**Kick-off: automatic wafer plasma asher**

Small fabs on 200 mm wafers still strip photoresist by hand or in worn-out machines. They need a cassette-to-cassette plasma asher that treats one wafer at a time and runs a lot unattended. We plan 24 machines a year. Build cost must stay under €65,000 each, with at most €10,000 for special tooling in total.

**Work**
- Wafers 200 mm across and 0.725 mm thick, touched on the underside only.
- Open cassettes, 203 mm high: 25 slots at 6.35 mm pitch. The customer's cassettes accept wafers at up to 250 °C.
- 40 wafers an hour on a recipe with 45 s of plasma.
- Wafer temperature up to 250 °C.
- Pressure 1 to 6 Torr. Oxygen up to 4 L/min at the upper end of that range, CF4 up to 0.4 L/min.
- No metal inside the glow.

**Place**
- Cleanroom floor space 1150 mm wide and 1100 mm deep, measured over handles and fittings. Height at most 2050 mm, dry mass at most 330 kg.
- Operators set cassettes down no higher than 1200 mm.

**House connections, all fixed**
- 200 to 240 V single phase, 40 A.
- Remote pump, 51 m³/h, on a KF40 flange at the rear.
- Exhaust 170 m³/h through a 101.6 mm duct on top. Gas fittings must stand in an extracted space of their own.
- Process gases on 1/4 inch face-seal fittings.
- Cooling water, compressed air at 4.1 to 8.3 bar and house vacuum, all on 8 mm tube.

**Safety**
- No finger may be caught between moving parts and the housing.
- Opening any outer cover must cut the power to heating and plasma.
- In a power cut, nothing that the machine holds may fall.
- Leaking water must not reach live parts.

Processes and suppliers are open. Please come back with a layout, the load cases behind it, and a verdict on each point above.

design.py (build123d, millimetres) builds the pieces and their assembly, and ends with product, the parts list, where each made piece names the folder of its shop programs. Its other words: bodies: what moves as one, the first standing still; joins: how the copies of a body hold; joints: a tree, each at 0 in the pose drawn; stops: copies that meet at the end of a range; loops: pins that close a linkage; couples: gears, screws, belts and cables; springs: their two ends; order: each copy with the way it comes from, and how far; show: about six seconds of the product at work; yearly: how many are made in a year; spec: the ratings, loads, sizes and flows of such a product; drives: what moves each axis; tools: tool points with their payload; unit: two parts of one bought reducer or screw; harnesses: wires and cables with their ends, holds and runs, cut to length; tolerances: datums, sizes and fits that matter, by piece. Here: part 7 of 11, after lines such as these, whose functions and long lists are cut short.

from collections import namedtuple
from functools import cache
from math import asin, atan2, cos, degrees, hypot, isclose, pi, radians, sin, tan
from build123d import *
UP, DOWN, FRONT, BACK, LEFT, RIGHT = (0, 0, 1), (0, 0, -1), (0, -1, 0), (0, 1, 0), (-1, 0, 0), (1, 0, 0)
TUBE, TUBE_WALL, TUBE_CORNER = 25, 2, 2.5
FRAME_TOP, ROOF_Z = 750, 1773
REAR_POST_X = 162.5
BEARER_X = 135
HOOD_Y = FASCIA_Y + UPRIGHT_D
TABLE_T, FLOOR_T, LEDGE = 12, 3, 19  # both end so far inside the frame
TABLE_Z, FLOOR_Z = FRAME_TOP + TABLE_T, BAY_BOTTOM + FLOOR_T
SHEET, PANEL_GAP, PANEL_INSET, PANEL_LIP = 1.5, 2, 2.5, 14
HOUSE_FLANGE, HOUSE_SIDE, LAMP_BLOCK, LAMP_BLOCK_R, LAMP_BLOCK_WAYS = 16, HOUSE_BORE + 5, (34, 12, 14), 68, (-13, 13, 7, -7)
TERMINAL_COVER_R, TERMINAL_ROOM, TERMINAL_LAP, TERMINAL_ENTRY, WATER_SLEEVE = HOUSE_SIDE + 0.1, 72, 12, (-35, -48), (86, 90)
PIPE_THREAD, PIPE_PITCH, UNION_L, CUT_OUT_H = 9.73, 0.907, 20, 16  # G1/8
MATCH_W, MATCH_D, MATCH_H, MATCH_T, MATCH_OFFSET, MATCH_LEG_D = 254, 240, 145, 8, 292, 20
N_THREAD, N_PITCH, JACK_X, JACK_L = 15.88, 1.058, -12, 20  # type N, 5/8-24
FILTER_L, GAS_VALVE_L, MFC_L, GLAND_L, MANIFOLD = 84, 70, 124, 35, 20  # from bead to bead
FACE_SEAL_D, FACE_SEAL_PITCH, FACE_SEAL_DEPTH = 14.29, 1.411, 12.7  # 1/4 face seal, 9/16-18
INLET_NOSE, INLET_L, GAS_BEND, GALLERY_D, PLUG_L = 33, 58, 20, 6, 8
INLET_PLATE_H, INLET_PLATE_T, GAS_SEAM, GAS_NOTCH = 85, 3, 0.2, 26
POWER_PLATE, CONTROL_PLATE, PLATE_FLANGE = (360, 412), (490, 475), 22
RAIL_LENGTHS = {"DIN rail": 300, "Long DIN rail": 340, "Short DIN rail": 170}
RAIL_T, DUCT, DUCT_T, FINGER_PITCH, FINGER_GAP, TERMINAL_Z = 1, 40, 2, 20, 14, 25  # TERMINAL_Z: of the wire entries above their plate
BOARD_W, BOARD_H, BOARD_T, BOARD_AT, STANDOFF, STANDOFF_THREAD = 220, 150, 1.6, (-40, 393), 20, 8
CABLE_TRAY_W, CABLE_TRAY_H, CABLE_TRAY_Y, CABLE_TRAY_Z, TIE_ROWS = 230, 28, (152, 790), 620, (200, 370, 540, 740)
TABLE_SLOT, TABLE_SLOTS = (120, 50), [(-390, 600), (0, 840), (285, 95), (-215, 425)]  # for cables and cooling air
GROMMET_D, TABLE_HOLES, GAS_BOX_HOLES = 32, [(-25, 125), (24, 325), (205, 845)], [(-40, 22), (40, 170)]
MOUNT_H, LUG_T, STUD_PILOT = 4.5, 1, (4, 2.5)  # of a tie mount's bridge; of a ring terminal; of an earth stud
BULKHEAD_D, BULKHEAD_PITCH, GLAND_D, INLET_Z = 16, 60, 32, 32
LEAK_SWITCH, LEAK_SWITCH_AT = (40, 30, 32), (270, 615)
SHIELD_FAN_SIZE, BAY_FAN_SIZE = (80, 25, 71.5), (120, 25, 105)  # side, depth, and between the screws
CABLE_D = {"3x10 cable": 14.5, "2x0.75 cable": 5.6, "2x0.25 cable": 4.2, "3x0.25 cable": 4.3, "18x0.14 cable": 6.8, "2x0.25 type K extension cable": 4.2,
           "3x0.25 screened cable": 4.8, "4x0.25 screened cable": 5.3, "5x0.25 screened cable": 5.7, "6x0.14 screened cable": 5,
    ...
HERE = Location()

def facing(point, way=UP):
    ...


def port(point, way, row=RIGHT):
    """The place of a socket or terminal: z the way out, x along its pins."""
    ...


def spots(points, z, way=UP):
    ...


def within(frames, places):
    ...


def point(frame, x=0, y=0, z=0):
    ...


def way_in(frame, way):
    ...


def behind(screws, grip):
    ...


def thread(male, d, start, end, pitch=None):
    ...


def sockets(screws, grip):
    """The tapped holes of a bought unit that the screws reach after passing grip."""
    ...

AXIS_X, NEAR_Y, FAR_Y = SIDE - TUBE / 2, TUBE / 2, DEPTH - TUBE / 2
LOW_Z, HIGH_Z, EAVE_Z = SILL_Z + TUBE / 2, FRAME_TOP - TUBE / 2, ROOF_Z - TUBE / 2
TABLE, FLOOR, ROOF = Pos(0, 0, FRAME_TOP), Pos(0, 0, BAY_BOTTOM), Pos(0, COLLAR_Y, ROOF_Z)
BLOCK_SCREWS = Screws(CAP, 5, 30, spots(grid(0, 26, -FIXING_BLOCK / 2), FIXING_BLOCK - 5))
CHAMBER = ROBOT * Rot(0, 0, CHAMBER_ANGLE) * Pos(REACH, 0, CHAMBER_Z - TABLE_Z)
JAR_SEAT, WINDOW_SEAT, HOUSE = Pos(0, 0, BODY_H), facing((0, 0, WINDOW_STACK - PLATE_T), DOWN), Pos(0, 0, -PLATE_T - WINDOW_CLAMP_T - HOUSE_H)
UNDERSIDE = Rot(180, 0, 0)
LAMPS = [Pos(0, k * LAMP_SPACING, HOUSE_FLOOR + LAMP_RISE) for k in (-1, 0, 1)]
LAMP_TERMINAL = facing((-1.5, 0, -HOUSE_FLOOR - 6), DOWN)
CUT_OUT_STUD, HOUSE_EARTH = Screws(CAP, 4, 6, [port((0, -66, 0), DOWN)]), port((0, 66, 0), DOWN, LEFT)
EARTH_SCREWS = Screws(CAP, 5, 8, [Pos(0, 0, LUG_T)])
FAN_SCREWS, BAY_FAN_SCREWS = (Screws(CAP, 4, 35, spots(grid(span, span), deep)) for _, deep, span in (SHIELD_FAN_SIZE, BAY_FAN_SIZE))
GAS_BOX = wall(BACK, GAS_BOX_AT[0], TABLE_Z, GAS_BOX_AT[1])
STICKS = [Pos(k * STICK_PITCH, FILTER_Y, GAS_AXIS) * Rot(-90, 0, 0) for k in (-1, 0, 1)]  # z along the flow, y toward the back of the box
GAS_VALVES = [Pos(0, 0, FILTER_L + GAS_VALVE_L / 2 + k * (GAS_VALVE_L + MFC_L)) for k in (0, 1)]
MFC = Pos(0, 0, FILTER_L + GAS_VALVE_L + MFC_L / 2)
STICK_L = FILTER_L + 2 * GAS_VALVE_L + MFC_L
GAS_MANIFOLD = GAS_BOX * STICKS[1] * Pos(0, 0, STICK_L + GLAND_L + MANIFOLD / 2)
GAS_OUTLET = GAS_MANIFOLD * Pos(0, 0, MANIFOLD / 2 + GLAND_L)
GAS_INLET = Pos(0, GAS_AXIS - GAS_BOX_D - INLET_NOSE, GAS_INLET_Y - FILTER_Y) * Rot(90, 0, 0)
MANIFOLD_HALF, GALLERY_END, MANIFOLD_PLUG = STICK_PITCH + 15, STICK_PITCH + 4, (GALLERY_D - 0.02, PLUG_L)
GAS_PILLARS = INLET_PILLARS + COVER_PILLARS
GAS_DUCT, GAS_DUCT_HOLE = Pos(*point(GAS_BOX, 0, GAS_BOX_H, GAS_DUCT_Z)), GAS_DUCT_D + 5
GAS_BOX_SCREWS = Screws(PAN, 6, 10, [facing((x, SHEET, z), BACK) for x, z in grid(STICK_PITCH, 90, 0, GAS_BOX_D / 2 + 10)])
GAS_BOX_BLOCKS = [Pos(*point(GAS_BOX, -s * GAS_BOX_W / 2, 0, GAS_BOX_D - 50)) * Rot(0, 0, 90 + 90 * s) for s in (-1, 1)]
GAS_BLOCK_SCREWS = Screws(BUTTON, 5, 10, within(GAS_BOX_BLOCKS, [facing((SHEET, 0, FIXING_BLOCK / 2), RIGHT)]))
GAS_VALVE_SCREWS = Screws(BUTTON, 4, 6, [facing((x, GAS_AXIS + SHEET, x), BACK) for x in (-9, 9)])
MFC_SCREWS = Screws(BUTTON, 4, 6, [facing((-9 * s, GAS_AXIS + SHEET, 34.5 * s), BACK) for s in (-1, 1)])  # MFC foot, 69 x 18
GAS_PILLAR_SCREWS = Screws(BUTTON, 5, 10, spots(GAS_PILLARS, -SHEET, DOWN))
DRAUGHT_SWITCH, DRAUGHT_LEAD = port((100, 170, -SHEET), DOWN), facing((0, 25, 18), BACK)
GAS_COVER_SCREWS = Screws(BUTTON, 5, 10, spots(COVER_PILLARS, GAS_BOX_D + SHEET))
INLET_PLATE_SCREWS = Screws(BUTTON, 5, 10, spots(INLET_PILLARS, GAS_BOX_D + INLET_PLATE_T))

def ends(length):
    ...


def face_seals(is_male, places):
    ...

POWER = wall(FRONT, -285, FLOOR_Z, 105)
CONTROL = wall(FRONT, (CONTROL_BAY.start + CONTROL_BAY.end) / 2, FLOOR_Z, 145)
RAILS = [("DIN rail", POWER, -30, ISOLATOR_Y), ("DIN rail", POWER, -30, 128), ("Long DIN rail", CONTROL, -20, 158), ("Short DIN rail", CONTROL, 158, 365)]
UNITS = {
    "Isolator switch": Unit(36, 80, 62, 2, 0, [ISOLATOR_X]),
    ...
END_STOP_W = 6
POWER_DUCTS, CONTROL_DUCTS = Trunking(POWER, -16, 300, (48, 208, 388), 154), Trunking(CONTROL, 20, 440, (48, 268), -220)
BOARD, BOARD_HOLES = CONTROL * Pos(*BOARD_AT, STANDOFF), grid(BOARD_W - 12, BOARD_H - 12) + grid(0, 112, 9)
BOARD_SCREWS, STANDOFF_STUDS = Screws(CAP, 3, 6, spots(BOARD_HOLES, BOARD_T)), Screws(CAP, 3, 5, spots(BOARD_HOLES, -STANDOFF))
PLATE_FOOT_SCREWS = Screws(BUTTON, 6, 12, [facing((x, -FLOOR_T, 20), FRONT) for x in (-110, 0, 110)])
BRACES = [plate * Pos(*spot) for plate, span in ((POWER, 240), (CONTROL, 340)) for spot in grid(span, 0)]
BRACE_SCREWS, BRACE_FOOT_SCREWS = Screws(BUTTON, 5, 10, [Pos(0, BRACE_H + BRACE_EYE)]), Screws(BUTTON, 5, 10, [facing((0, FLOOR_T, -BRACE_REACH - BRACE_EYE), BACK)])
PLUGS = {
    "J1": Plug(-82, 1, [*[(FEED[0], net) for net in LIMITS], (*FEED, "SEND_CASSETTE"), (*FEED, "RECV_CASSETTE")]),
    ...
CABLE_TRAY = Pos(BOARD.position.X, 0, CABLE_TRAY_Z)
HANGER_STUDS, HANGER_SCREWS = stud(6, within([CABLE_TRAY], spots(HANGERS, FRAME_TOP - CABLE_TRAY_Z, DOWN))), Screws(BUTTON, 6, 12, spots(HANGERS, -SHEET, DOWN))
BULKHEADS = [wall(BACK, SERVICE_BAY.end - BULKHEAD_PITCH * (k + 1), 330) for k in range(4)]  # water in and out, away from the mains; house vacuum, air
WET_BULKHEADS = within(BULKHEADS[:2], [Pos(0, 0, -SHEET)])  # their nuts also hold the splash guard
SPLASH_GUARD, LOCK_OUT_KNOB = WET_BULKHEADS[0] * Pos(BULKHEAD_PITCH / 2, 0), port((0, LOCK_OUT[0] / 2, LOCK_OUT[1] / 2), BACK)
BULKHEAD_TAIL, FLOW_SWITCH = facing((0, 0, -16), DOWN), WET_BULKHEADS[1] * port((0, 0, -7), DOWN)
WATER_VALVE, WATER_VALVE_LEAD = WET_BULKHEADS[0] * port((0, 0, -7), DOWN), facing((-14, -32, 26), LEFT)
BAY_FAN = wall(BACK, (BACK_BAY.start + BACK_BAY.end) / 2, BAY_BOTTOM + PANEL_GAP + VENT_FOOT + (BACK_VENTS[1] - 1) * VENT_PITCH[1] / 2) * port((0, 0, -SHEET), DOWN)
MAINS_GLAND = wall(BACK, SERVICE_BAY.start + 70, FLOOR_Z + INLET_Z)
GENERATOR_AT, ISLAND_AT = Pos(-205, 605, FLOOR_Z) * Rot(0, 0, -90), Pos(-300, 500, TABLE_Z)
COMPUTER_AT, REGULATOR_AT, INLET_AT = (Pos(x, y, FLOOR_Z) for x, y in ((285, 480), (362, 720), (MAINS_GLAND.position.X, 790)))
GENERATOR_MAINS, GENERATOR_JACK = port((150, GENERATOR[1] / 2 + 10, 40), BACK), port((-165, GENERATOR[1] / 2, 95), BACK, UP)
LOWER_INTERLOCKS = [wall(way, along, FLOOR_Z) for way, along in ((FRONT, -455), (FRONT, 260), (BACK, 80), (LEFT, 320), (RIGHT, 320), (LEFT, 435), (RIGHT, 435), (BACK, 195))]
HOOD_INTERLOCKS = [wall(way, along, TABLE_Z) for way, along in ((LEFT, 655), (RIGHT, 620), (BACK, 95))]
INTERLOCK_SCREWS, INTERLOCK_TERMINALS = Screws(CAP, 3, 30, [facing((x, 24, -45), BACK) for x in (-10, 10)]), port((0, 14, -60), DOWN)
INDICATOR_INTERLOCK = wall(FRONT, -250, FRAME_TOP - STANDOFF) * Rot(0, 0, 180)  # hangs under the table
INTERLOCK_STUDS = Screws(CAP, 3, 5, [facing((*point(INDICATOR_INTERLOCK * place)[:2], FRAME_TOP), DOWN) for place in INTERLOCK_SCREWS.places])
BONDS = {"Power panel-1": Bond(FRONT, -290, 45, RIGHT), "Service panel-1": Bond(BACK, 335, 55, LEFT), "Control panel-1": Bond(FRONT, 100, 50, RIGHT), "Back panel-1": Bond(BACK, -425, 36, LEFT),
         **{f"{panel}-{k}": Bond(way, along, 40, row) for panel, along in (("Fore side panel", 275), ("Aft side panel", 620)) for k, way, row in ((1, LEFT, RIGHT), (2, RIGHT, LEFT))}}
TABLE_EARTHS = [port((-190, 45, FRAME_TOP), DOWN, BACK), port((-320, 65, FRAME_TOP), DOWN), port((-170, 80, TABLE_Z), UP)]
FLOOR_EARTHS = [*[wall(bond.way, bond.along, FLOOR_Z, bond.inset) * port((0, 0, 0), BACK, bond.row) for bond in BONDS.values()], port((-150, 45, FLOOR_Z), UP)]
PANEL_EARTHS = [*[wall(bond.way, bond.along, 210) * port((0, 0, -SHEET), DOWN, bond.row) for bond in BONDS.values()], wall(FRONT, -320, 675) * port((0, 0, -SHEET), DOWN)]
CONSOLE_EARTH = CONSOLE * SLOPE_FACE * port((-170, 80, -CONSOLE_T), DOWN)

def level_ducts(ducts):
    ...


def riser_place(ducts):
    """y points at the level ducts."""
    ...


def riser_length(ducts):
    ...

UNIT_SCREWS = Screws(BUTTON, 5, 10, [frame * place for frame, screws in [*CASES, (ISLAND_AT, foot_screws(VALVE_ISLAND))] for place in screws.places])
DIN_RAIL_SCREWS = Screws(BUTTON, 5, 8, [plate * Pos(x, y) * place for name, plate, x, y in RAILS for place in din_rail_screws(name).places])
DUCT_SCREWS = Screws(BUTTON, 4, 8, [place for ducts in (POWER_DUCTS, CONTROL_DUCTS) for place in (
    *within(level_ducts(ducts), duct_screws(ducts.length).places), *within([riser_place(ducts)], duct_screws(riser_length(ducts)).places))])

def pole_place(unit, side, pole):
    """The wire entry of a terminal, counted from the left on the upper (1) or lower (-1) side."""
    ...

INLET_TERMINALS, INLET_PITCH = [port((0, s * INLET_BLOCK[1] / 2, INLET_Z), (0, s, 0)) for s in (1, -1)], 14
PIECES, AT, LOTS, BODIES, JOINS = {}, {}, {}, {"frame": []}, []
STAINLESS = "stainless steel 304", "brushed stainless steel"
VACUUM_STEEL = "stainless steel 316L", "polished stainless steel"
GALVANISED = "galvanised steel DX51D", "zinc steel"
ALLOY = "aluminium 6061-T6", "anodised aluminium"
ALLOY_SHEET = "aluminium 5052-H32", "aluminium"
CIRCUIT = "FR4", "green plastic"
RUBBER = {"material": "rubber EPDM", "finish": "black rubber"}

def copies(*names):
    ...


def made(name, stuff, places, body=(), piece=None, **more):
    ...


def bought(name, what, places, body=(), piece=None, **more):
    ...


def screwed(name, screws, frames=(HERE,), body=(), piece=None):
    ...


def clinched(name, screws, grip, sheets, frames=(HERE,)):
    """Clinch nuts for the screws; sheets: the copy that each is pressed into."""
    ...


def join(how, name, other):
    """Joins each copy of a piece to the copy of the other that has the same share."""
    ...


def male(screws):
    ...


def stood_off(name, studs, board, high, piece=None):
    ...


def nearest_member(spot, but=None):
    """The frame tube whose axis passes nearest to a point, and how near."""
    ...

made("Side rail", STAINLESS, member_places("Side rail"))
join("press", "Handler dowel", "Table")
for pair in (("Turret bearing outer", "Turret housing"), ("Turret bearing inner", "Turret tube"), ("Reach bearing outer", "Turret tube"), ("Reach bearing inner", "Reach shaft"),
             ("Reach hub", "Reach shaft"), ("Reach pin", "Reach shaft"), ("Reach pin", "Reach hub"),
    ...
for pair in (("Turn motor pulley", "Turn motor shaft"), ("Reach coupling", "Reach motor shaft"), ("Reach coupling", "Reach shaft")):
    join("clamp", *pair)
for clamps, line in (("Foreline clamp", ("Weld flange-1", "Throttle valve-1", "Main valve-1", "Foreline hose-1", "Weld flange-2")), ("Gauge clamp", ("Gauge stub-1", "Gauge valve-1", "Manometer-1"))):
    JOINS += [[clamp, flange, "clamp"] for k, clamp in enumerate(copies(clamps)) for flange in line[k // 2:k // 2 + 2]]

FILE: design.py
# Gas box: sticks for oxygen, CF4 and nitrogen
GAS_STICKS = within([GAS_BOX], STICKS)
MFC_THREADS = face_seals(True, ends(MFC_L)) + sockets(MFC_SCREWS, SHEET)
GAS_PART = {"material": "stainless steel 316L", "finish": "stainless steel"}
made("Gas box", STAINLESS, GAS_BOX)
screwed("Gas box screw", GAS_BOX_SCREWS, [GAS_BOX])
made("Gas box block", ALLOY, GAS_BOX_BLOCKS, piece="Fixing block")
screwed("Gas block screw", BLOCK_SCREWS, GAS_BOX_BLOCKS, piece="Fixing block screw")
screwed("Gas side screw", GAS_BLOCK_SCREWS)
made("Gas box pillar", ALLOY, within([GAS_BOX], spots(GAS_PILLARS, 0)))
screwed("Gas pillar screw", GAS_PILLAR_SCREWS, [GAS_BOX])
made("Gas box cover", STAINLESS, GAS_BOX)
screwed("Gas cover screw", GAS_COVER_SCREWS, [GAS_BOX])
made("Inlet plate", STAINLESS, GAS_BOX)
screwed("Inlet plate screw", INLET_PLATE_SCREWS, [GAS_BOX])
made("Gas box duct", STAINLESS, GAS_DUCT)
bought("Duct grommet", "open grommet 55, grip 1.5", GAS_DUCT * Pos(0, 0, -SHEET), **RUBBER)
join("weld", "Gas box duct", "Roof")
bought("Gas filter", "inline gas filter, 1/4 face seal male", within(GAS_STICKS, [Pos(0, 0, FILTER_L / 2)]), **GAS_PART, grams=90, threads=face_seals(True, ends(FILTER_L)))
bought("Gas valve", "air-operated diaphragm valve, normally shut, 1/4 face seal female", within(GAS_STICKS, GAS_VALVES), **GAS_PART, grams=270, threads=face_seals(False, ends(GAS_VALVE_L)) + sockets(GAS_VALVE_SCREWS, SHEET))
screwed("Gas valve screw", GAS_VALVE_SCREWS, AT["Gas valve"], piece="Gas stick screw")
bought("Oxygen controller", "mass flow controller O2 5 L/min, 1/4 face seal, 24 V 4 W", GAS_STICKS[0] * MFC, **GAS_PART, grams=850, threads=MFC_THREADS)
bought("CF4 controller", "mass flow controller CF4 0.5 L/min, 1/4 face seal, 24 V 4 W", GAS_STICKS[1] * MFC, **GAS_PART, grams=850, threads=MFC_THREADS)
bought("Purge valve", "air-operated fast purge valve with slow needle bypass, 1/4 face seal", GAS_STICKS[2] * MFC, **GAS_PART, grams=600, threads=MFC_THREADS)
screwed("Flow controller screw", MFC_SCREWS, within(GAS_STICKS, [MFC]), piece="Gas stick screw")
bought("Inlet gland", "1/4 face seal male bulkhead with weld end", within(GAS_STICKS, [GAS_INLET]), **GAS_PART, grams=50, threads=[thread(True, FACE_SEAL_D, (0, 0, -INLET_NOSE), (0, 0, -4.8), FACE_SEAL_PITCH)])
bought("Inlet nut", "bulkhead nut 9/16-18", within(AT["Inlet gland"], [Pos(0, 0, INLET_PLATE_T - INLET_NOSE)]), **GAS_PART, grams=6, threads=[thread(False, FACE_SEAL_D, (0, 0, 0), (0, 0, 5), FACE_SEAL_PITCH)])
made("Gas inlet tube", VACUUM_STEEL, GAS_STICKS)
bought("Female gland", "1/4 face seal weld gland with female nut and gasket", [*GAS_STICKS, GAS_OUTLET * UNDERSIDE], **GAS_PART, grams=35, threads=face_seals(False, [HERE]))
bought("Manifold gland", "1/4 face seal male weld gland", [*within(GAS_STICKS, [Pos(0, 0, STICK_L) * UNDERSIDE]), GAS_OUTLET], **GAS_PART, grams=28, threads=face_seals(True, [HERE]))
made("Gas manifold", VACUUM_STEEL, GAS_MANIFOLD)
made("Manifold plug", VACUUM_STEEL, GAS_MANIFOLD * facing((PLUG_L - MANIFOLD_HALF, 0, 0), LEFT))
made("Gas line", VACUUM_STEEL, GAS_OUTLET)
bought("Draught switch", "exhaust pressure switch 20 Pa, nipple M16x1, 24 V 1 A", GAS_BOX * DRAUGHT_SWITCH, finish="grey plastic", grams=70, threads=[thread(True, BULKHEAD_D, (0, 0, 0), (0, 0, -12), 1)])
join("weld", "Inlet gland", "Gas inlet tube")  # orbital welds
join("weld", "Manifold gland", "Gas manifold")
join("weld", "Manifold plug", "Gas manifold")
join("weld", "Jar coupling", "Gas line")
JOINS += [[gland, tube, "weld"] for gland, tube in zip(copies("Female gland"), copies("Gas inlet tube", "Gas line"))]


def clipped(name, what, finish, grams):
    _, plate, _, y = RAILS[UNITS[name].rail]
    bought(name, f"clip-on {what}", [plate * Pos(x, y) for x in UNITS[name].across], finish=finish, grams=grams)
    JOINS.extend([unit, copies(*RAIL_LENGTHS)[UNITS[name].rail], "snap"] for unit in copies(name))


def end_stops(rail):
    _, plate, _, y = RAILS[rail]
    sides = [x + s * (unit.w + END_STOP_W) / 2 for unit in UNITS.values() if unit.rail == rail for x in unit.across for s in (-1, 1)]
    return [plate * Pos(x, y) for x in (min(sides), max(sides))]


def ducted(name, length, places):
    bought(name, f"slotted wiring duct {DUCT} x {DUCT}, {length} long", places, material="PVC", finish="grey plastic")
    bought(f"{name} lid", f"lid for wiring duct {DUCT}, {length} long", places, material="PVC", finish="grey plastic")
    join("snap", f"{name} lid", name)


def on_plates(power, control):
    return ["Power plate-1"] * power + ["Control plate-1"] * control


# Electrics and services
made("Power plate", GALVANISED, POWER)
made("Control plate", GALVANISED, CONTROL)
screwed("Plate foot screw", PLATE_FOOT_SCREWS, [POWER, CONTROL])
clinched("Plate foot nut", PLATE_FOOT_SCREWS, 2 * FLOOR_T, on_plates(3, 3), [POWER, CONTROL])
made("Plate brace", GALVANISED, BRACES)
screwed("Brace screw", BRACE_SCREWS, BRACES)
clinched("Brace nut", BRACE_SCREWS, 2 * FLOOR_T, copies("Plate brace"), BRACES)
screwed("Brace foot screw", BRACE_FOOT_SCREWS, BRACES)
for rail_name, rail_length in RAIL_LENGTHS.items():
    bought(rail_name, f"top-hat rail 35 x 7.5, {rail_length} long", [plate * Pos(x, y) for name, plate, x, y in RAILS if name == rail_name], finish="zinc steel", grams=round(rail_length / 3))
screwed("DIN rail screw", DIN_RAIL_SCREWS)
clinched("DIN rail nut", DIN_RAIL_SCREWS, RAIL_T + FLOOR_T, on_plates(4, 4))
clipped("Isolator switch", "main isolator switch, 2 pole, 240 V 40 A", "grey plastic", 190)
clipped("Main breaker", "circuit breaker with 30 mA residual-current trip, 2 pole, 240 V 40 A", "white plastic", 240)
clipped("Line filter", "mains filter 250 V 40 A", "zinc steel", 750)
clipped("Mains block", "mains distribution terminal block, 2 poles of 4 ways, 16 mm2, 76 A", "grey plastic", 130)
clipped("Main contactor", "contactor 240 V 40 A with mirror contact, coil 12 V AC", "grey plastic", 420)
clipped("Heater contactor", "contactor, 2 pole, 240 V 25 A, coil 24 V DC", "grey plastic", 150)
clipped("Branch breaker", "circuit breaker, 2 pole, 240 V 15 A", "white plastic", 230)
clipped("Control breaker", "circuit breaker, 2 pole, 240 V 6 A", "white plastic", 230)
clipped("Lamp relay", "solid-state power controller with heat sink, 240 V 20 A", "black plastic", 420)
clipped("Earth terminal strip", "earth terminal strip, 5 ways, 10 mm2, bonded to its rail", "#9bb62c plastic", 140)
clipped("Control transformer", "safety transformer 230 V to 12 V AC, 24 W, with fuse", "grey plastic", 650)
clipped("Safety relay", "safety relay with two-channel stop, cover, enable and feedback loops and monitored reset, 12 V AC 3 W", "#d9b31c plastic", 200)
clipped("Power supply", "power supply 230 V to 24 V, 480 W", "aluminium", 1500)
clipped("Distribution block", "distribution block 24 V 20 A, with a fuse for each outlet", "grey plastic", 130)
clipped("Temperature controller", "temperature controller with independent latching limit cut-out, two type K inputs, RS-485, 24 V 3 W", "black plastic", 180)
clipped("Stepper drive", "closed-loop stepper drive, RS-485, screen pins earthed through its rail clip, 24 V 2 A", "black paint", 250)
bought("End stop", "end clamp for 35 mm rail", [place for rail in range(len(RAILS)) for place in end_stops(rail)], material="PA6", finish="grey plastic", grams=8)
JOINS += [[stop, copies(*RAIL_LENGTHS)[k // 2], "clamp"] for k, stop in enumerate(copies("End stop"))]
for plate_name, plate_ducts in (("Power", POWER_DUCTS), ("Control", CONTROL_DUCTS)):
    ducted(f"{plate_name} duct", plate_ducts.length, level_ducts(plate_ducts))
    ducted(f"{plate_name} riser", riser_length(plate_ducts), riser_place(plate_ducts))
screwed("Duct screw", DUCT_SCREWS)
clinched("Duct nut", DUCT_SCREWS, DUCT_T + FLOOR_T, on_plates(8, 6))
made("Control board", CIRCUIT, BOARD)
stood_off("Board standoff", STANDOFF_STUDS, BOARD, STANDOFF)
screwed("Board screw", BOARD_SCREWS, [BOARD])
made("Cable tray", ALLOY_SHEET, CABLE_TRAY)
made("Tray hanger", ALLOY, HANGER_STUDS.places, threads=male(HANGER_STUDS))
screwed("Hanger screw", HANGER_SCREWS, [CABLE_TRAY])
bought("Slot grommet", "oval grommet 120 x 50, grip 12", within([TABLE], spots(TABLE_SLOTS, 0)), **RUBBER)
bought("Table grommet", "open grommet 32, grip 12", within([TABLE], spots(TABLE_HOLES, 0)), **RUBBER)
bought("Gas box grommet", "open grommet 32, grip 1.5", within([GAS_BOX], spots(GAS_BOX_HOLES, -SHEET)), **RUBBER)
STUD_THREADS = [thread(True, 6, (0, 0, LUG_T), (0, 0, 12))]
bought("Floor earth stud", "flanged weld stud M6 x 12 with pilot", FLOOR_EARTHS, material="stainless steel 304", finish="stainless steel", threads=STUD_THREADS)
bought("Panel earth stud", "flanged weld stud M6 x 12", PANEL_EARTHS, material="stainless steel 304", finish="stainless steel", threads=STUD_THREADS)
bought("Console earth stud", "flanged weld stud M6 x 12, aluminium", CONSOLE_EARTH, material="aluminium 5052-H32", finish="aluminium", threads=STUD_THREADS)
bought("Earth nut", "ISO7040 M6", within(FLOOR_EARTHS, [Pos(0, 0, 2 * LUG_T)]), finish="stainless steel")
bought("Panel earth nut", "ISO7040 M6", within([*PANEL_EARTHS, CONSOLE_EARTH], [Pos(0, 0, 2 * LUG_T)]), finish="stainless steel", piece="Earth nut")
screwed("Earth screw", EARTH_SCREWS, [*TABLE_EARTHS, CHAMBER * HOUSE * HOUSE_EARTH])
JOINS += [["Floor-1", earth, "weld"] for earth in copies("Floor earth stud")]
join("weld", "Console earth stud", "Console")
JOINS += [[earth, metal, "weld"] for earth, metal in zip(copies("Panel earth stud"), [*BONDS, "Indicator panel-1"])]
bought("RF generator", "water-cooled solid-state RF generator 13.56 MHz, 1000 W out, 230 V 1800 W", GENERATOR_AT, finish="zinc steel", grams=19000,
       threads=[thread(True, N_THREAD, point(GENERATOR_JACK, z=JACK_L), point(GENERATOR_JACK, z=6), N_PITCH)])
bought("Computer", "fanless industrial computer, 24 V 45 W", COMPUTER_AT, finish="black paint", grams=3200)
bought("Valve island", "solenoid valve manifold with manual overrides: nine 3/2 normally shut, two 5/3 closed centre, one normally open on vacuum with a pressure switch, 24 V 14 W",
       ISLAND_AT, finish="grey plastic", grams=1300)
bought("Air regulator", "air filter regulator with gauge, 10 bar", REGULATOR_AT, finish="grey paint", grams=320)
bought("Inlet block", "shrouded mains terminal block, 3 ways, 16 mm2, 76 A", INLET_AT, finish="grey plastic", grams=120)
screwed("Unit screw", UNIT_SCREWS)
bought("Cover interlock", "plunger interlock switch with self-cancelling pull-out service position, overtravel 5, 24 V 3 A", [*LOWER_INTERLOCKS, *HOOD_INTERLOCKS, INDICATOR_INTERLOCK], finish="black plastic", grams=30)
screwed("Interlock screw", INTERLOCK_SCREWS, AT["Cover interlock"])
stood_off("Interlock standoff", INTERLOCK_STUDS, HERE, STANDOFF, "Board standoff")
BULKHEAD_THREADS = [thread(True, BULKHEAD_D, (0, 0, 0), (0, 0, -16), 1)]
LOCK_OUT_UNIT = "lockable 3/2 hand valve with detent, vents its outlet when shut, bulkhead M16x1 for 8 mm tube, 10 bar"
bought("Bulkhead union", "bulkhead union M16x1 for 8 mm tube", BULKHEADS[:3], finish="nickel", grams=45, threads=BULKHEAD_THREADS)
bought("Air lock-out valve", LOCK_OUT_UNIT, BULKHEADS[3], finish="grey paint", grams=140, threads=BULKHEAD_THREADS)
bought("Air lock-out knob", LOCK_OUT_UNIT, BULKHEADS[3] * LOCK_OUT_KNOB, "lock-out knob", finish="red plastic", grams=12)

bought("Bulkhead nut", "lock nut M16x1", within(WET_BULKHEADS + BULKHEADS[2:] + AT["Draught switch"], [Pos(0, 0, -SHEET - 5)]), finish="nickel", grams=6, threads=[thread(False, BULKHEAD_D, (0, 0, 5), (0, 0, 0), 1)])
bought("Flow switch", "inline water flow switch 3 L/min with check valve, M16x1 to 8 mm tube, 24 V 1 A", FLOW_SWITCH, finish="brass", grams=110, threads=[thread(False, BULKHEAD_D, (0, 0, 0), (0, 0, 10), 1)])
bought("Water valve", "solenoid water valve, normally shut, M16x1 to 8 mm tube, 24 V 6 W", WATER_VALVE, finish="brass", grams=210, threads=[thread(False, BULKHEAD_D, (0, 0, 0), (0, 0, 10), 1)])
made("Drip curb", STAINLESS, FLOOR * Pos(0, 0, FLOOR_T))  # the regulator's screws in the pan are set with thread sealant
made("Rear drip curb", STAINLESS, AT["Drip curb"])
made("Splash guard", STAINLESS, SPLASH_GUARD)
bought("Leak switch", "potted water leak switch, self-adhesive, output opens when wet, 24 V 1 A", Pos(*LEAK_SWITCH_AT, FLOOR_Z), finish="grey plastic", grams=45)
JOINS += [["Drip curb-1", "Floor-1", "weld"], ["Rear drip curb-1", "Floor-1", "weld"], ["Drip curb-1", "Rear drip curb-1", "weld"], ["Leak switch-1", "Floor-1", "glue"]]
bought("Bay fan", "fan 120 x 25, 24 V 6 W", BAY_FAN, finish="black plastic", grams=190)  # blows out, so that room air falls past the wafers and then the drives
screwed("Bay fan screw", BAY_FAN_SCREWS, [BAY_FAN])
bought("Bay fan nut", "ISO10511 M4", within([BAY_FAN], behind(BAY_FAN_SCREWS, BAY_FAN_SIZE[1] + SHEET)), finish="stainless steel", piece="Fan nut")
bought("Mains gland", "cable gland M32x1.5 for 14.5 mm cable", MAINS_GLAND, finish="black plastic", grams=35, threads=[thread(True, GLAND_D, (0, 0, 0), (0, 0, -16), 1.5)])
bought("Gland nut", "lock nut M32x1.5", MAINS_GLAND * Pos(0, 0, -SHEET - 6), finish="black plastic", grams=6, threads=[thread(False, GLAND_D, (0, 0, 6), (0, 0, 0), 1.5)])


# Wiring and hoses

HARNESSES, MOUNTS = [], {}
End, Hold, Run = namedtuple("End", "place words name"), namedtuple("Hold", "place words"), namedtuple("Run", "via words")  # z of a place: the way the cable runs
WIRE_COLOURS = {"L": "brown", "N": "blue", "PE": "green-yellow", "+24V": "red", "+24VF": "red", "GND": "black"}
CORE_COLOURS = "white", "brown", "green", "yellow", "grey", "pink", "blue", "red", "black", "violet", "grey-pink", "red-blue", "white-green", "brown-green", "white-yellow", "yellow-brown", "white-grey"
PHASES, PHASE_AMPS, ENCODER = ("A1", "A2", "B1", "B2"), 1.7, ("ENC_5V", "ENC_0V", "ENC_DATA_P", "ENC_DATA_N")  # the encoders answer on RS-485
SERIAL_PINS = 2, 3, 5  # TIA-574: the computer's RxD, TxD and ground take the board's TX, RX and GND
GAP_X, LINK_Y = -77, 138  # where wires pass between the two plates


def place_of(copy):
    name, _, k = copy.rpartition("-")
    return AT[name][int(k) - 1]


def end(copy, by, place, label="", **words):
    at = place_of(copy) * place
    return End(at, {"on": copy, "by": by, "at": point(at), "out": way_in(at, UP), "row": way_in(at, RIGHT), **words}, f"{copy} {label}".strip())


def plugged(copy, ports, kind=None, **words):
    kind = kind or next(iter(ports))
    return end(copy, kind, ports[kind], **words)


def poles(copy, side, first=1, count=2):
    """Neighbouring terminals on the upper (1) or lower (-1) side of clip-on gear."""
    unit = UNITS[copy.rpartition("-")[0]]
    return end(copy, "ferrule", pole_place(unit, side, first + (count - 1) / 2), f"{'upper' if side > 0 else 'lower'} {first}", pitch=unit.w / unit.poles)


def header(ref):
    x, edge, _ = PLUGS[ref]
    return End(BOARD * port((x, edge * BOARD_H / 2, TERMINAL_Z - STANDOFF), (0, edge, 0)), {"board": "Control board-1", "ref": ref, "fitted_in_place": True, "keyed": "by its label and its lane on the tray"}, ref)


def ahead(stop, length):
    return point(stop.place, z=length)


def breakout(spot, along):
    return Hold(facing(spot, along), {"at": list(spot), "along": list(along)})


def tied(copy, spot, along):
    return Hold(facing(spot, along), {"tie": copy, "at": list(spot), "along": list(along)})


def mounted(copy, spot, way, along, d, frame=HERE, lane=0):
    """A tie for a bundle d across, on a mount that is stuck to a face of the copy."""
    place = frame * port(spot, way, along)
    MOUNTS.setdefault(point(place), (place, copy))
    return tied(f"Tie mount-{list(MOUNTS).index(point(place)) + 1}", point(place, 0, lane, MOUNT_H + d / 2), way_in(place, RIGHT))


def on_floor(x, y, along, d):
    return mounted("Floor-1", (x, y, FLOOR_Z), UP, along, d)


def on_table(x, y, along, d):
    return mounted("Table-1", (x, y, TABLE_Z), UP, along, d)


def on_frame(axis, way, along, d, lane=0):
    """On the face of the frame tube whose axis passes through that point."""
    return mounted(nearest_member(axis)[1], Vector(axis) + Vector(way) * TUBE / 2, way, along, d, lane=lane)


def under_bearer(side, y, d):
    return on_frame((side * BEARER_X, y, HIGH_Z), DOWN, RIGHT, d)


def on_tray(ref, d):
    return [tied("Cable tray-1", point(CABLE_TRAY, PLUGS[ref].x, y, d / 2), BACK) for y in TIE_ROWS]


def on_tray_side(side, y, d):
    return mounted("Cable tray-1", (side * CABLE_TRAY_W / 2, y, -CABLE_TRAY_H / 2), (side, 0, 0), UP, d, CABLE_TRAY)


def on_match_leg(side, z, d):
    x, y, _ = AT["Match leg"][-1].position
    return tied(copies("Match leg")[-1], point(Pos(x, y, z) * Rot(0, 0, -40 * side), y=MATCH_LEG_D / 2 + d / 2), UP)


def cornered(via):
    """A word between two stops stands for corners: each takes the coordinates that it names from the stop ahead."""
    course = []
    for stop, following in zip(via, [*via[1:], None]):
        for axes in stop.split() if isinstance(stop, str) else ():
            course.append(tuple(b if axis in axes else a for axis, a, b in zip("xyz", spot_of(course[-1]), spot_of(following))))
        course += [] if isinstance(stop, str) else [stop]
    return course


def spot_of(stop):
    return point(stop.place) if isinstance(stop, (End, Hold)) else tuple(stop)


def dressed(*via, **words):
    return Run(cornered(via), {"dressed": True, **words})


def springy(*via, **words):
    """A run that finds its own curve inside its corners, cut to the length of that curve."""
    course, corners = [], []
    for stop in cornered(via):
        corners.append(Vector(spot_of(stop)))
        if isinstance(stop, (End, Hold)):
            joints = [corners[0], *[(a + b) / 2 for a, b in zip(corners[1:], corners[2:-1])], corners[-1]]
            bends = [Edge.make_bezier(*bend) for bend in zip(joints, corners[1:-1], joints[1:])]
            length = sum(bend.length for bend in bends) or (corners[-1] - corners[0]).length
            course += [*[round(length + 2)] * bool(course), *[point(Pos(bend @ 0.5)) for bend in bends], stop]
            corners = corners[-1:]
    return Run(course, words)


def duct_course(terminal, y):
    """The way from a terminal to a slot; and on along the duct and the riser, and out of the riser's top or, at height y, its side."""
    ducts = POWER_DUCTS if terminal.place.position.X < GAP_X else CONTROL_DUCTS
    (x, height, _), side = point(ducts.plate.inverse() * terminal.place), way_in(terminal.place, UP)[2]
    row, first = min((row for row in ducts.rows if (row - height) * side > 0), key=lambda row: abs(row - height)), ducts.middle + (FINGER_PITCH - ducts.length) / 2
    slot, lane = first + FINGER_PITCH * round((x - first) / FINGER_PITCH), row + 4 * (len(HARNESSES) % 5 - 2)
    entry = [point(ducts.plate, slot, row - side * (DUCT / 2 + 6), TERMINAL_Z)] * (abs(slot - x) > 3)
    corners = [(slot, lane), (ducts.riser, lane), (ducts.riser, y or ducts.rows[-1] + DUCT), *[(GAP_X - ducts.plate.position.X, y)] * bool(y)]
    return entry, [point(ducts.plate, *corner, TERMINAL_Z) for corner in corners]


def from_duct(terminal, *via, y=None, stiff=False):
    """A stiff cable enters its slot aslant, with no bend ahead of it."""
    entry, corners = duct_course(terminal, y)
    return dressed(terminal, *entry * (not stiff), *corners, *via)


def link(a, b, **words):
    """From one terminal to another through the ducts."""
    (start, out), (finish, back) = duct_course(a, LINK_Y), duct_course(b, LINK_Y)
    parted = next((k for k in (1, 2) if out[k] == back[k]), len(out))
    return dressed(a, *start, *out[:parted], *back[:parted][::-1], *finish, b, **words)


def wire(net, a, a_pin, b, b_pin, size, amps=None):
    return [net, f"{a.name}.{a_pin}", f"{b.name}.{b_pin}", f"{size} {WIRE_COLOURS.get(net.rstrip('0123456789'), 'orange')}", *[amps] * (net != "PE")]


def pair(nets, a, b, size, amps):
    return [wire(net, a, k, b, k, size, amps) for k, net in enumerate(nets, 1)]


def cable(kind, a, b, nets=(), amps=0.1, first=1, pins=None):
    """first: the pin of its first core at a; pins: those of its cores at b, unless they count from 1."""
    cores = [[net, str(first + k), str(pins[k] if pins else k + 1), colour, PHASE_AMPS if net in PHASES else amps] for k, (net, colour) in enumerate(zip(nets, CORE_COLOURS))]
    return {"kind": kind, "d": CABLE_D[kind], "from": a.name, "to": b.name, **({"cores": cores} if cores else {})}


def harness(name, runs, wires=(), cables=()):  # all are laid at one step, though each lug goes on ahead of its earth nut or screw
    holds = list({id(stop): stop for run in runs for stop in run.via if isinstance(stop, Hold)}.values())
    names = {id(hold): f"hold {k}" for k, hold in enumerate(holds, 1)}
    HARNESSES.append({"name": name, "after": "Earth screw-4", "wires": list(wires), "cables": list(cables),
                      "ends": {stop.name: stop.words for run in runs for stop in run.via if isinstance(stop, End)},
                      "holds": {names[id(hold)]: hold.words for hold in holds},
                      "runs": [{"via": [stop.name if isinstance(stop, End) else names.get(id(stop), stop) for stop in run.via], **run.words} for run in runs]})


def jumper(name, nets, size, amps, *terminals, **words):
    """A pair of wires that loops from terminal to terminal."""
    steps = list(zip(terminals, terminals[1:]))
    harness(name, [link(*step, **words) for step in steps], [one for step in steps for one in pair(nets, *step, size, amps)])


def line(name, kind, *runs, nets=(), amps=0.1):
    """One cable or hose."""
    harness(name, runs, cables=[cable(kind, runs[0].via[0], runs[-1].via[-1], nets, amps)])


def loom(name, runs, *branches):
    """The cables from a connector of the board; each branch is its kind, its far end, its current and, on a standard socket, its pins."""
    start = runs[0].via[0]
    groups = PLUGS[start.name].cables
    harness(name, runs, cables=[cable(kind, start, far, groups[k], amps, 1 + sum(map(len, groups[:k])), *pins) for k, (kind, far, amps, *pins) in enumerate(branches)])


# Supplies
#   230 V 24 A: Mains gland, Inlet block, Isolator switch, Main breaker 40 A and 30 mA, Line filter, Mains block 1, Main contactor,
#     Mains block 2; from it, one wire to a terminal,
#     Branch breaker 1, 15 A: RF generator, 8 A
#     Branch breaker 2, 15 A: Heater contactor, Lamp relay, Thermal cut-out, Lamp terminal blocks, three Heating lamps of 4.4 A
#     Control breaker 1, 6 A: Power supply, 2.5 A
#   12 V AC 1 A: Control transformer, on Control breaker 2 ahead of the contactor. The Safety relay holds the contactor in while both
#     channels through Emergency stop and Panel stop, the twelve Cover interlocks and the Key switch's enable contact are closed.
#     A turn of the key past enable resets it, if the contactor's mirror contact shows that it had dropped out.
#   24 V 20 A: Power supply, Distribution block; from it five Stepper drives 6 A, Computer 2 A, Touchscreen 0.8 A,
#     Temperature controller 0.2 A, Control board 2.5 A and Bay fan 0.25 A.
#   Earth: Inlet block, Earth terminal strip; from it Floor and frame, Table, Lamp house, RF generator and Power supply. Each painted
#     cover has a lead of its own.
# Loads and sensors
#   Stepper drives 1 to 5: receiver, sender, robot turn, reach and lift motors, each with its encoder; they and the Temperature
#     controller, which reads Thermocouple 1 and works the Lamp relay, hang on the board's RS-485 bus J10. The controller's
#     limit reads Thermocouple 2, and drops the Heater contactor when the Platen passes 320 C.
#   Control board: J1 Limit switches and Cassette sensors; J2 RF generator; J3 Valve island; J4 flow controllers and Draught switch;
#     J5 Match motors and Detector board; J6 Shield fan, Glow sensor, cylinder reeds and Atmosphere switch; J7 Throttle valve,
#     Manometer and Flow switch; J8 Computer; J11 lamps and buttons; J13 through the Leak switch to the Water valve, 0.25 A.
# RF 13.56 MHz 1000 W: RF generator, RF jack, Detector board, RF link, shunt stator (its rotor is earthed by wiper and RF earth strap),
#   Match coil, series wiper and rotor, series stator, RF strap, RF rod, Powered band; back by Ground band, Ground straps, the bare top
#   of the Chamber body, RF return strap, Match base and the cable's screen.
# Air 6 bar: Air lock-out valve, Air regulator, Valve island, pilot hoses. Without 24 V the gas and vacuum valves shut, door and pins
#   stand where they are, and the blade keeps its suction. After lock-out the overrides of the two 5/3 valves vent their cylinders.
# Water 4.5 L/min: Water valve, RF generator, Lamp house, Flow switch. The valve shuts when the Leak switch is wet, or when the
#   board finds no flow coming back.
# Exhaust 170 m3/h at 220 Pa: 60 through Gas box and Gas box duct, which holds the box 90 Pa under the hood; the rest from the hood.

def earth_pole(side, pole):
    return poles("Earth terminal strip-1", side, pole, 1)


def lug(copy, d, z):
    return end(copy, f"ring M{d}", port((0, 0, z), RIGHT, UP))


def off_lug(bond):
    return point(bond.place, 8, 0, 42)


def earth_lead(panel, start, panel_stud):
    far = lug(panel_stud, 6, LUG_T)
    harness(f"{panel} earth", [springy(start, ahead(start, 85), ahead(far, 85), far)], [wire("PE", start, 1, far, 1, "2.5 mm2 flex")])


def wire_mains():
    supply, feed = (end("Inlet block-1", "ferrule", place, pitch=INLET_PITCH) for place in INLET_TERMINALS)
    outside = MAINS_GLAND * facing((0, 0, 50), DOWN)
    house = End(outside, {"by": "open", "at": point(outside), "out": list(FRONT)}, "house supply")
    gland = Hold(MAINS_GLAND, {"by": "Mains gland-1", "at": point(MAINS_GLAND, z=4), "along": list(FRONT)})
    harness("Supply cable", [Run([house, 46, gland, 82, supply], {})],
            cables=[{**cable("3x10 cable", house, supply), "cores": [[net, str(k), str(k), WIRE_COLOURS[net], 24 * (net != "PE")] for k, net in enumerate(("L", "N", "PE"), 1)]}])

    isolator, earth = poles("Isolator switch-1", 1), earth_pole(1, 5)
    ties = [on_floor(100, 540, FRONT, 15), on_floor(100, 330, FRONT, 15), on_floor(10, 215, LEFT, 15)]
    harness("Mains feed", [dressed(feed, ahead(feed, 50), (100, 610, FLOOR_Z + INLET_Z), ahead(ties[0], -25), ties[0], ties[1], "y", ties[2], cover="sleeve"),
                           from_duct(isolator, "yz", ties[2], y=38), from_duct(earth, "yz", ties[2], y=58)],
            [*pair(("L", "N"), feed, isolator, "10 mm2", 24), wire("PE", feed, 3, earth, 1, "10 mm2")])
    jumper("Isolator link", ("L1", "N1"), "10 mm2", 24, poles("Isolator switch-1", -1), poles("Main breaker-1", -1))
    jumper("Breaker link", ("L2", "N2"), "10 mm2", 24, poles("Main breaker-1", 1), poles("Line filter-1", 1))
    jumper("Filter link", ("L3", "N3"), "10 mm2", 24, poles("Line filter-1", -1), poles("Mains block-1", -1))
    jumper("Contactor feed", ("L3", "N3"), "10 mm2", 24, poles("Mains block-1", 1), poles("Main contactor-1", 1))
    jumper("Transformer branch", ("L3", "N3"), "10 mm2", 0.2, poles("Mains block-1", -1, 3), poles("Control breaker-2", 1))
    jumper("Contactor link", ("L4", "N4"), "10 mm2", 24, poles("Main contactor-1", -1), poles("Mains block-2", -1))
    jumper("Power supply branch", ("L4", "N4"), "10 mm2", 2.5, poles("Mains block-2", -1, 3), poles("Control breaker-1", 1))
    jumper("Lamp branch", ("L4", "N4"), "10 mm2", 13, poles("Mains block-2", 1, 3), poles("Branch breaker-2", 1))
    jumper("Generator branch", ("L4", "N4"), "10 mm2", 8, poles("Mains block-2", 1), poles("Branch breaker-1", 1))
    jumper("Heater contactor feed", ("L6", "N6"), "2.5 mm2", 13, poles("Branch breaker-2", -1), poles("Heater contactor-1", -1, 3))
    jumper("Transformer feed", ("L8", "N8"), "1.5 mm2", 0.2, poles("Control breaker-2", -1), poles("Control transformer-1", -1))
    jumper("Power supply feed", ("L7", "N7"), "1.5 mm2", 2.5, poles("Control breaker-1", -1), poles("Power supply-1", -1))
    jumper("Power supply earth", ("PE",), "1.5 mm2", 0, earth_pole(-1, 3), poles("Power supply-1", -1, 3, 1))

    breaker, earth = poles("Branch breaker-1", -1), earth_pole(-1, 1)
    inlet, tie = end("RF generator-1", "M12 power 3", GENERATOR_MAINS), on_floor(-100, 240, BACK, 9)
    harness("Generator mains", [dressed(inlet, ahead(inlet, 75), "y", (-100, 345, inlet.place.position.Z), ahead(tie, 30), tie, cover="sleeve"),
                                *[from_duct(terminal, (GAP_X, 150, FLOOR_Z + 78), ahead(tie, -40), tie, y=78) for terminal in (breaker, earth)]],
            [*pair(("L5", "N5"), breaker, inlet, "2.5 mm2", 8), wire("PE", earth, 1, inlet, 3, "2.5 mm2")])

    relay, earth = poles("Lamp relay-1", 1), earth_pole(1, 1)
    ties = [on_frame((-BEARER_X, y, HIGH_Z), RIGHT, BACK, 7) for y in (165, 400, 640)]
    bearer, fork = under_bearer(1, 700, 7), breakout(point(CHAMBER * HOUSE, *TERMINAL_ENTRY, 3 - TERMINAL_ROOM), UP)
    gather = breakout(point(POWER, POWER_DUCTS.riser, POWER_PLATE[1] + DUCT, TERMINAL_Z), UP)
    holders = [end(copy, "ferrule", LAMP_TERMINAL) for copy in copies("Lamp holder")]
    cut_out = [end("Thermal cut-out-1", "spade 6.3", Pos(x, 0, CUT_OUT_H), label) for x, label in ((-5, "in"), (5, "out"))]
    bond = lug("Earth screw-4", 5, -LUG_T)
    live, neutral = ([end(copy, "ferrule", Pos(x, 0, LAMP_BLOCK[2]), f"way {k}") for k, x in enumerate(LAMP_BLOCK_WAYS, 1)] for copy in copies("Lamp terminal block"))
    leads = [(net, ways[k + 1], holders[2 * k + side], 36 + 6 * k) for side, (net, ways) in enumerate((("L10", live), ("N9", neutral))) for k in range(len(LAMPS))]

    def under(stop, depth):
        return (*spot_of(stop)[:2], AT["Lamp house"][0].position.Z - depth)

    harness("Lamp mains", [*[from_duct(terminal, gather) for terminal in (relay, earth)],
                           dressed(gather, "xz", *ties, "y", ahead(bearer, -60), bearer, ahead(bearer, 60), "x y", fork, cover="sleeve"),
                           *[dressed(fork, under(fork, 56), under(far, depth), far) for far, depth in ((cut_out[0], 52), (neutral[0], 38))],
                           dressed(fork, under(fork, 56), *[point(CHAMBER * HOUSE, -50, y, z) for y, z in ((-15, -56), (35, -56), (58, -25))], point(bond.place, 6, 0, 34), bond),
                           *[dressed(a, under(a, depth), under(b, depth), b) for _, a, b, depth in [("L10", cut_out[1], live[0], 52), *leads]]],
            [wire("L9", relay, 1, cut_out[0], 1, "2.5 mm2 PTFE", 13), wire("N9", relay, 2, neutral[0], 1, "2.5 mm2 PTFE", 13), wire("PE", earth, 1, bond, 1, "2.5 mm2 PTFE"),
             wire("L10", cut_out[1], 1, live[0], 1, "2.5 mm2 PTFE", 13), *[wire(net, a, 1, b, 1, "2.5 mm2 PTFE", 4.4) for net, a, b, _ in leads]])

    earth, bond = earth_pole(-1, 5), lug(copies("Floor earth stud")[-1], 6, LUG_T)
    harness("Frame earth", [from_duct(earth, "y z", off_lug(bond), bond, y=98)], [wire("PE", earth, 1, bond, 1, "10 mm2")])
    earth, bond = earth_pole(1, 3), lug("Earth screw-1", 5, -LUG_T)
    harness("Table earth", [from_duct(earth, off_lug(bond), bond)], [wire("PE", earth, 1, bond, 1, "6 mm2")])
    for panel, start, far in zip(BONDS, copies("Floor earth stud"), copies("Panel earth stud")):
        earth_lead(panel, lug(start, 6, LUG_T), far)


def wire_table_earths():
    earth_lead("Indicator panel-1", lug("Earth screw-2", 5, -LUG_T), copies("Panel earth stud")[-1])
    earth_lead("Console-1", lug("Earth screw-3", 5, -LUG_T), "Console earth stud-1")


def wire_safety_loop():
    jumper("Safety supply", ("AC1", "AC2"), "0.75 mm2", 1, poles("Control transformer-1", 1), poles("Safety relay-1", 1), poles("Safety relay-1", -1, 3))
    jumper("Contactor coil", ("COIL1", "COIL2"), "0.75 mm2", 0.7, poles("Safety relay-1", -1, 5), poles("Main contactor-1", -1, 3))
    jumper("Contactor feedback", ("MIRROR1", "MIRROR2"), "0.75 mm2", 0.1, poles("Safety relay-1", -1, 7), poles("Main contactor-1", -1, 5))


def wire_cover_loop():
    """One wire runs from switch to switch round the cabinet."""
    out, home = (poles("Safety relay-1", -1, k, 1) for k in (1, 2))
    power, control, back, fore_left, fore_right, aft_left, aft_right, service, hood_left, hood_right, hood_back, indicator = [
        end(copy, "ferrule", INTERLOCK_TERMINALS, pitch=8) for copy in copies("Cover interlock")]

    def floor(along, *places):
        return [on_floor(x, y, along, 2) for x, y in places]

    def post(x, y, way, lane=0):
        return [on_frame((x, y, z), way, UP, 2, lane) for z in (300, 580)]

    def to_hood(side, rise, lane=0):
        ties = post(side * AXIS_X, HOOD_Y - TUBE / 2, (-side, 0, 0), lane)
        rail = on_frame((side * AXIS_X, 560, HIGH_Z), (-side, 0, 0), BACK, 2, lane)
        return [ahead(ties[0], -130), *ties, ahead(ties[1], 90), ahead(rail, -50), rail, ahead(rail, 30), (*rise, HIGH_Z), (*rise, TABLE_Z + 14)]

    hops = [(indicator, (-275, 100, 716), mounted("Table-1", (-410, 100, FRAME_TOP), DOWN, LEFT, 2), (-455, 90, 715), (-478, 45, 635), *post(-AXIS_X, NEAR_Y, BACK)[::-1], (-480, 45, 240), (-470, 95, 160), power),
            (power, point(power.place, 33, 0, 21), *floor(RIGHT, (-360, 60), (-110, 60), (160, 70)), point(control.place, -40, 0, 22), control),
            (control, *floor(RIGHT, (400, 85)), "x", *floor(BACK, (455, 200)), (415, 260, FLOOR_Z + 14), fore_right),
            (fore_right, *floor(BACK, (430, 372)), aft_right),
            (aft_right, *to_hood(1, (410, 612)), hood_right),
            (hood_right, (455, 670, TABLE_Z + 6), on_table(455, 760, BACK, 2), (440, 835, TABLE_Z + 6), on_table(300, 868, LEFT, 2), (160, 868, TABLE_Z + 6), point(hood_back.place, -35, 0, 22), hood_back),
            (hood_back, (45, 835, TABLE_Z + 14), (45, 840, 690), *post(REAR_POST_X, FAR_Y, FRONT)[::-1], (REAR_POST_X, 850, FLOOR_Z + 40), point(service.place, 32, 6, 28), service),
            (service, point(service.place, 25, 0, 34), (110, 805, FLOOR_Z + 14), back),
            (back, *floor(LEFT, (-20, 845), (-330, 845)), "x", *floor(FRONT, (-425, 760), (-425, 520)), aft_left),
            (aft_left, *to_hood(-1, (-425, 608), 1), hood_left),
            (hood_left, *to_hood(-1, (-421, 604), -1)[::-1], fore_left)]
    first, last = under_bearer(-1, 105, 2), floor(BACK, (-62, 235))[0]
    runs = [from_duct(out, above_riser(0, 2, lane=3.5), (-35, 130, 640), ahead(first, 50), first, (-220, 105, 716), ahead(indicator, 22), indicator),
            *[dressed(a, ahead(a, 20), *via, ahead(b, 20), b) for a, *via, b in hops],
            from_duct(home, (GAP_X, 180, FLOOR_Z + 98), ahead(last, -40), last, "y", *floor(LEFT, (-150, 290), (-360, 290)), "x", ahead(fore_left, 22), fore_left, y=101)]
    chain = [out, *[hop[0] for hop in hops], fore_left, home]
    harness("Cover loop", runs, [wire(f"COVER{k}", a, 1 + (a is not out), b, 1, "0.5 mm2", 0.1) for k, (a, b) in enumerate(zip(chain, chain[1:]))])


def above_riser(column, d, y=440, lane=0):
    return mounted("Control plate-1", (CONTROL_DUCTS.riser + 22 * column, y, 0), UP, BACK, d, CONTROL, lane)
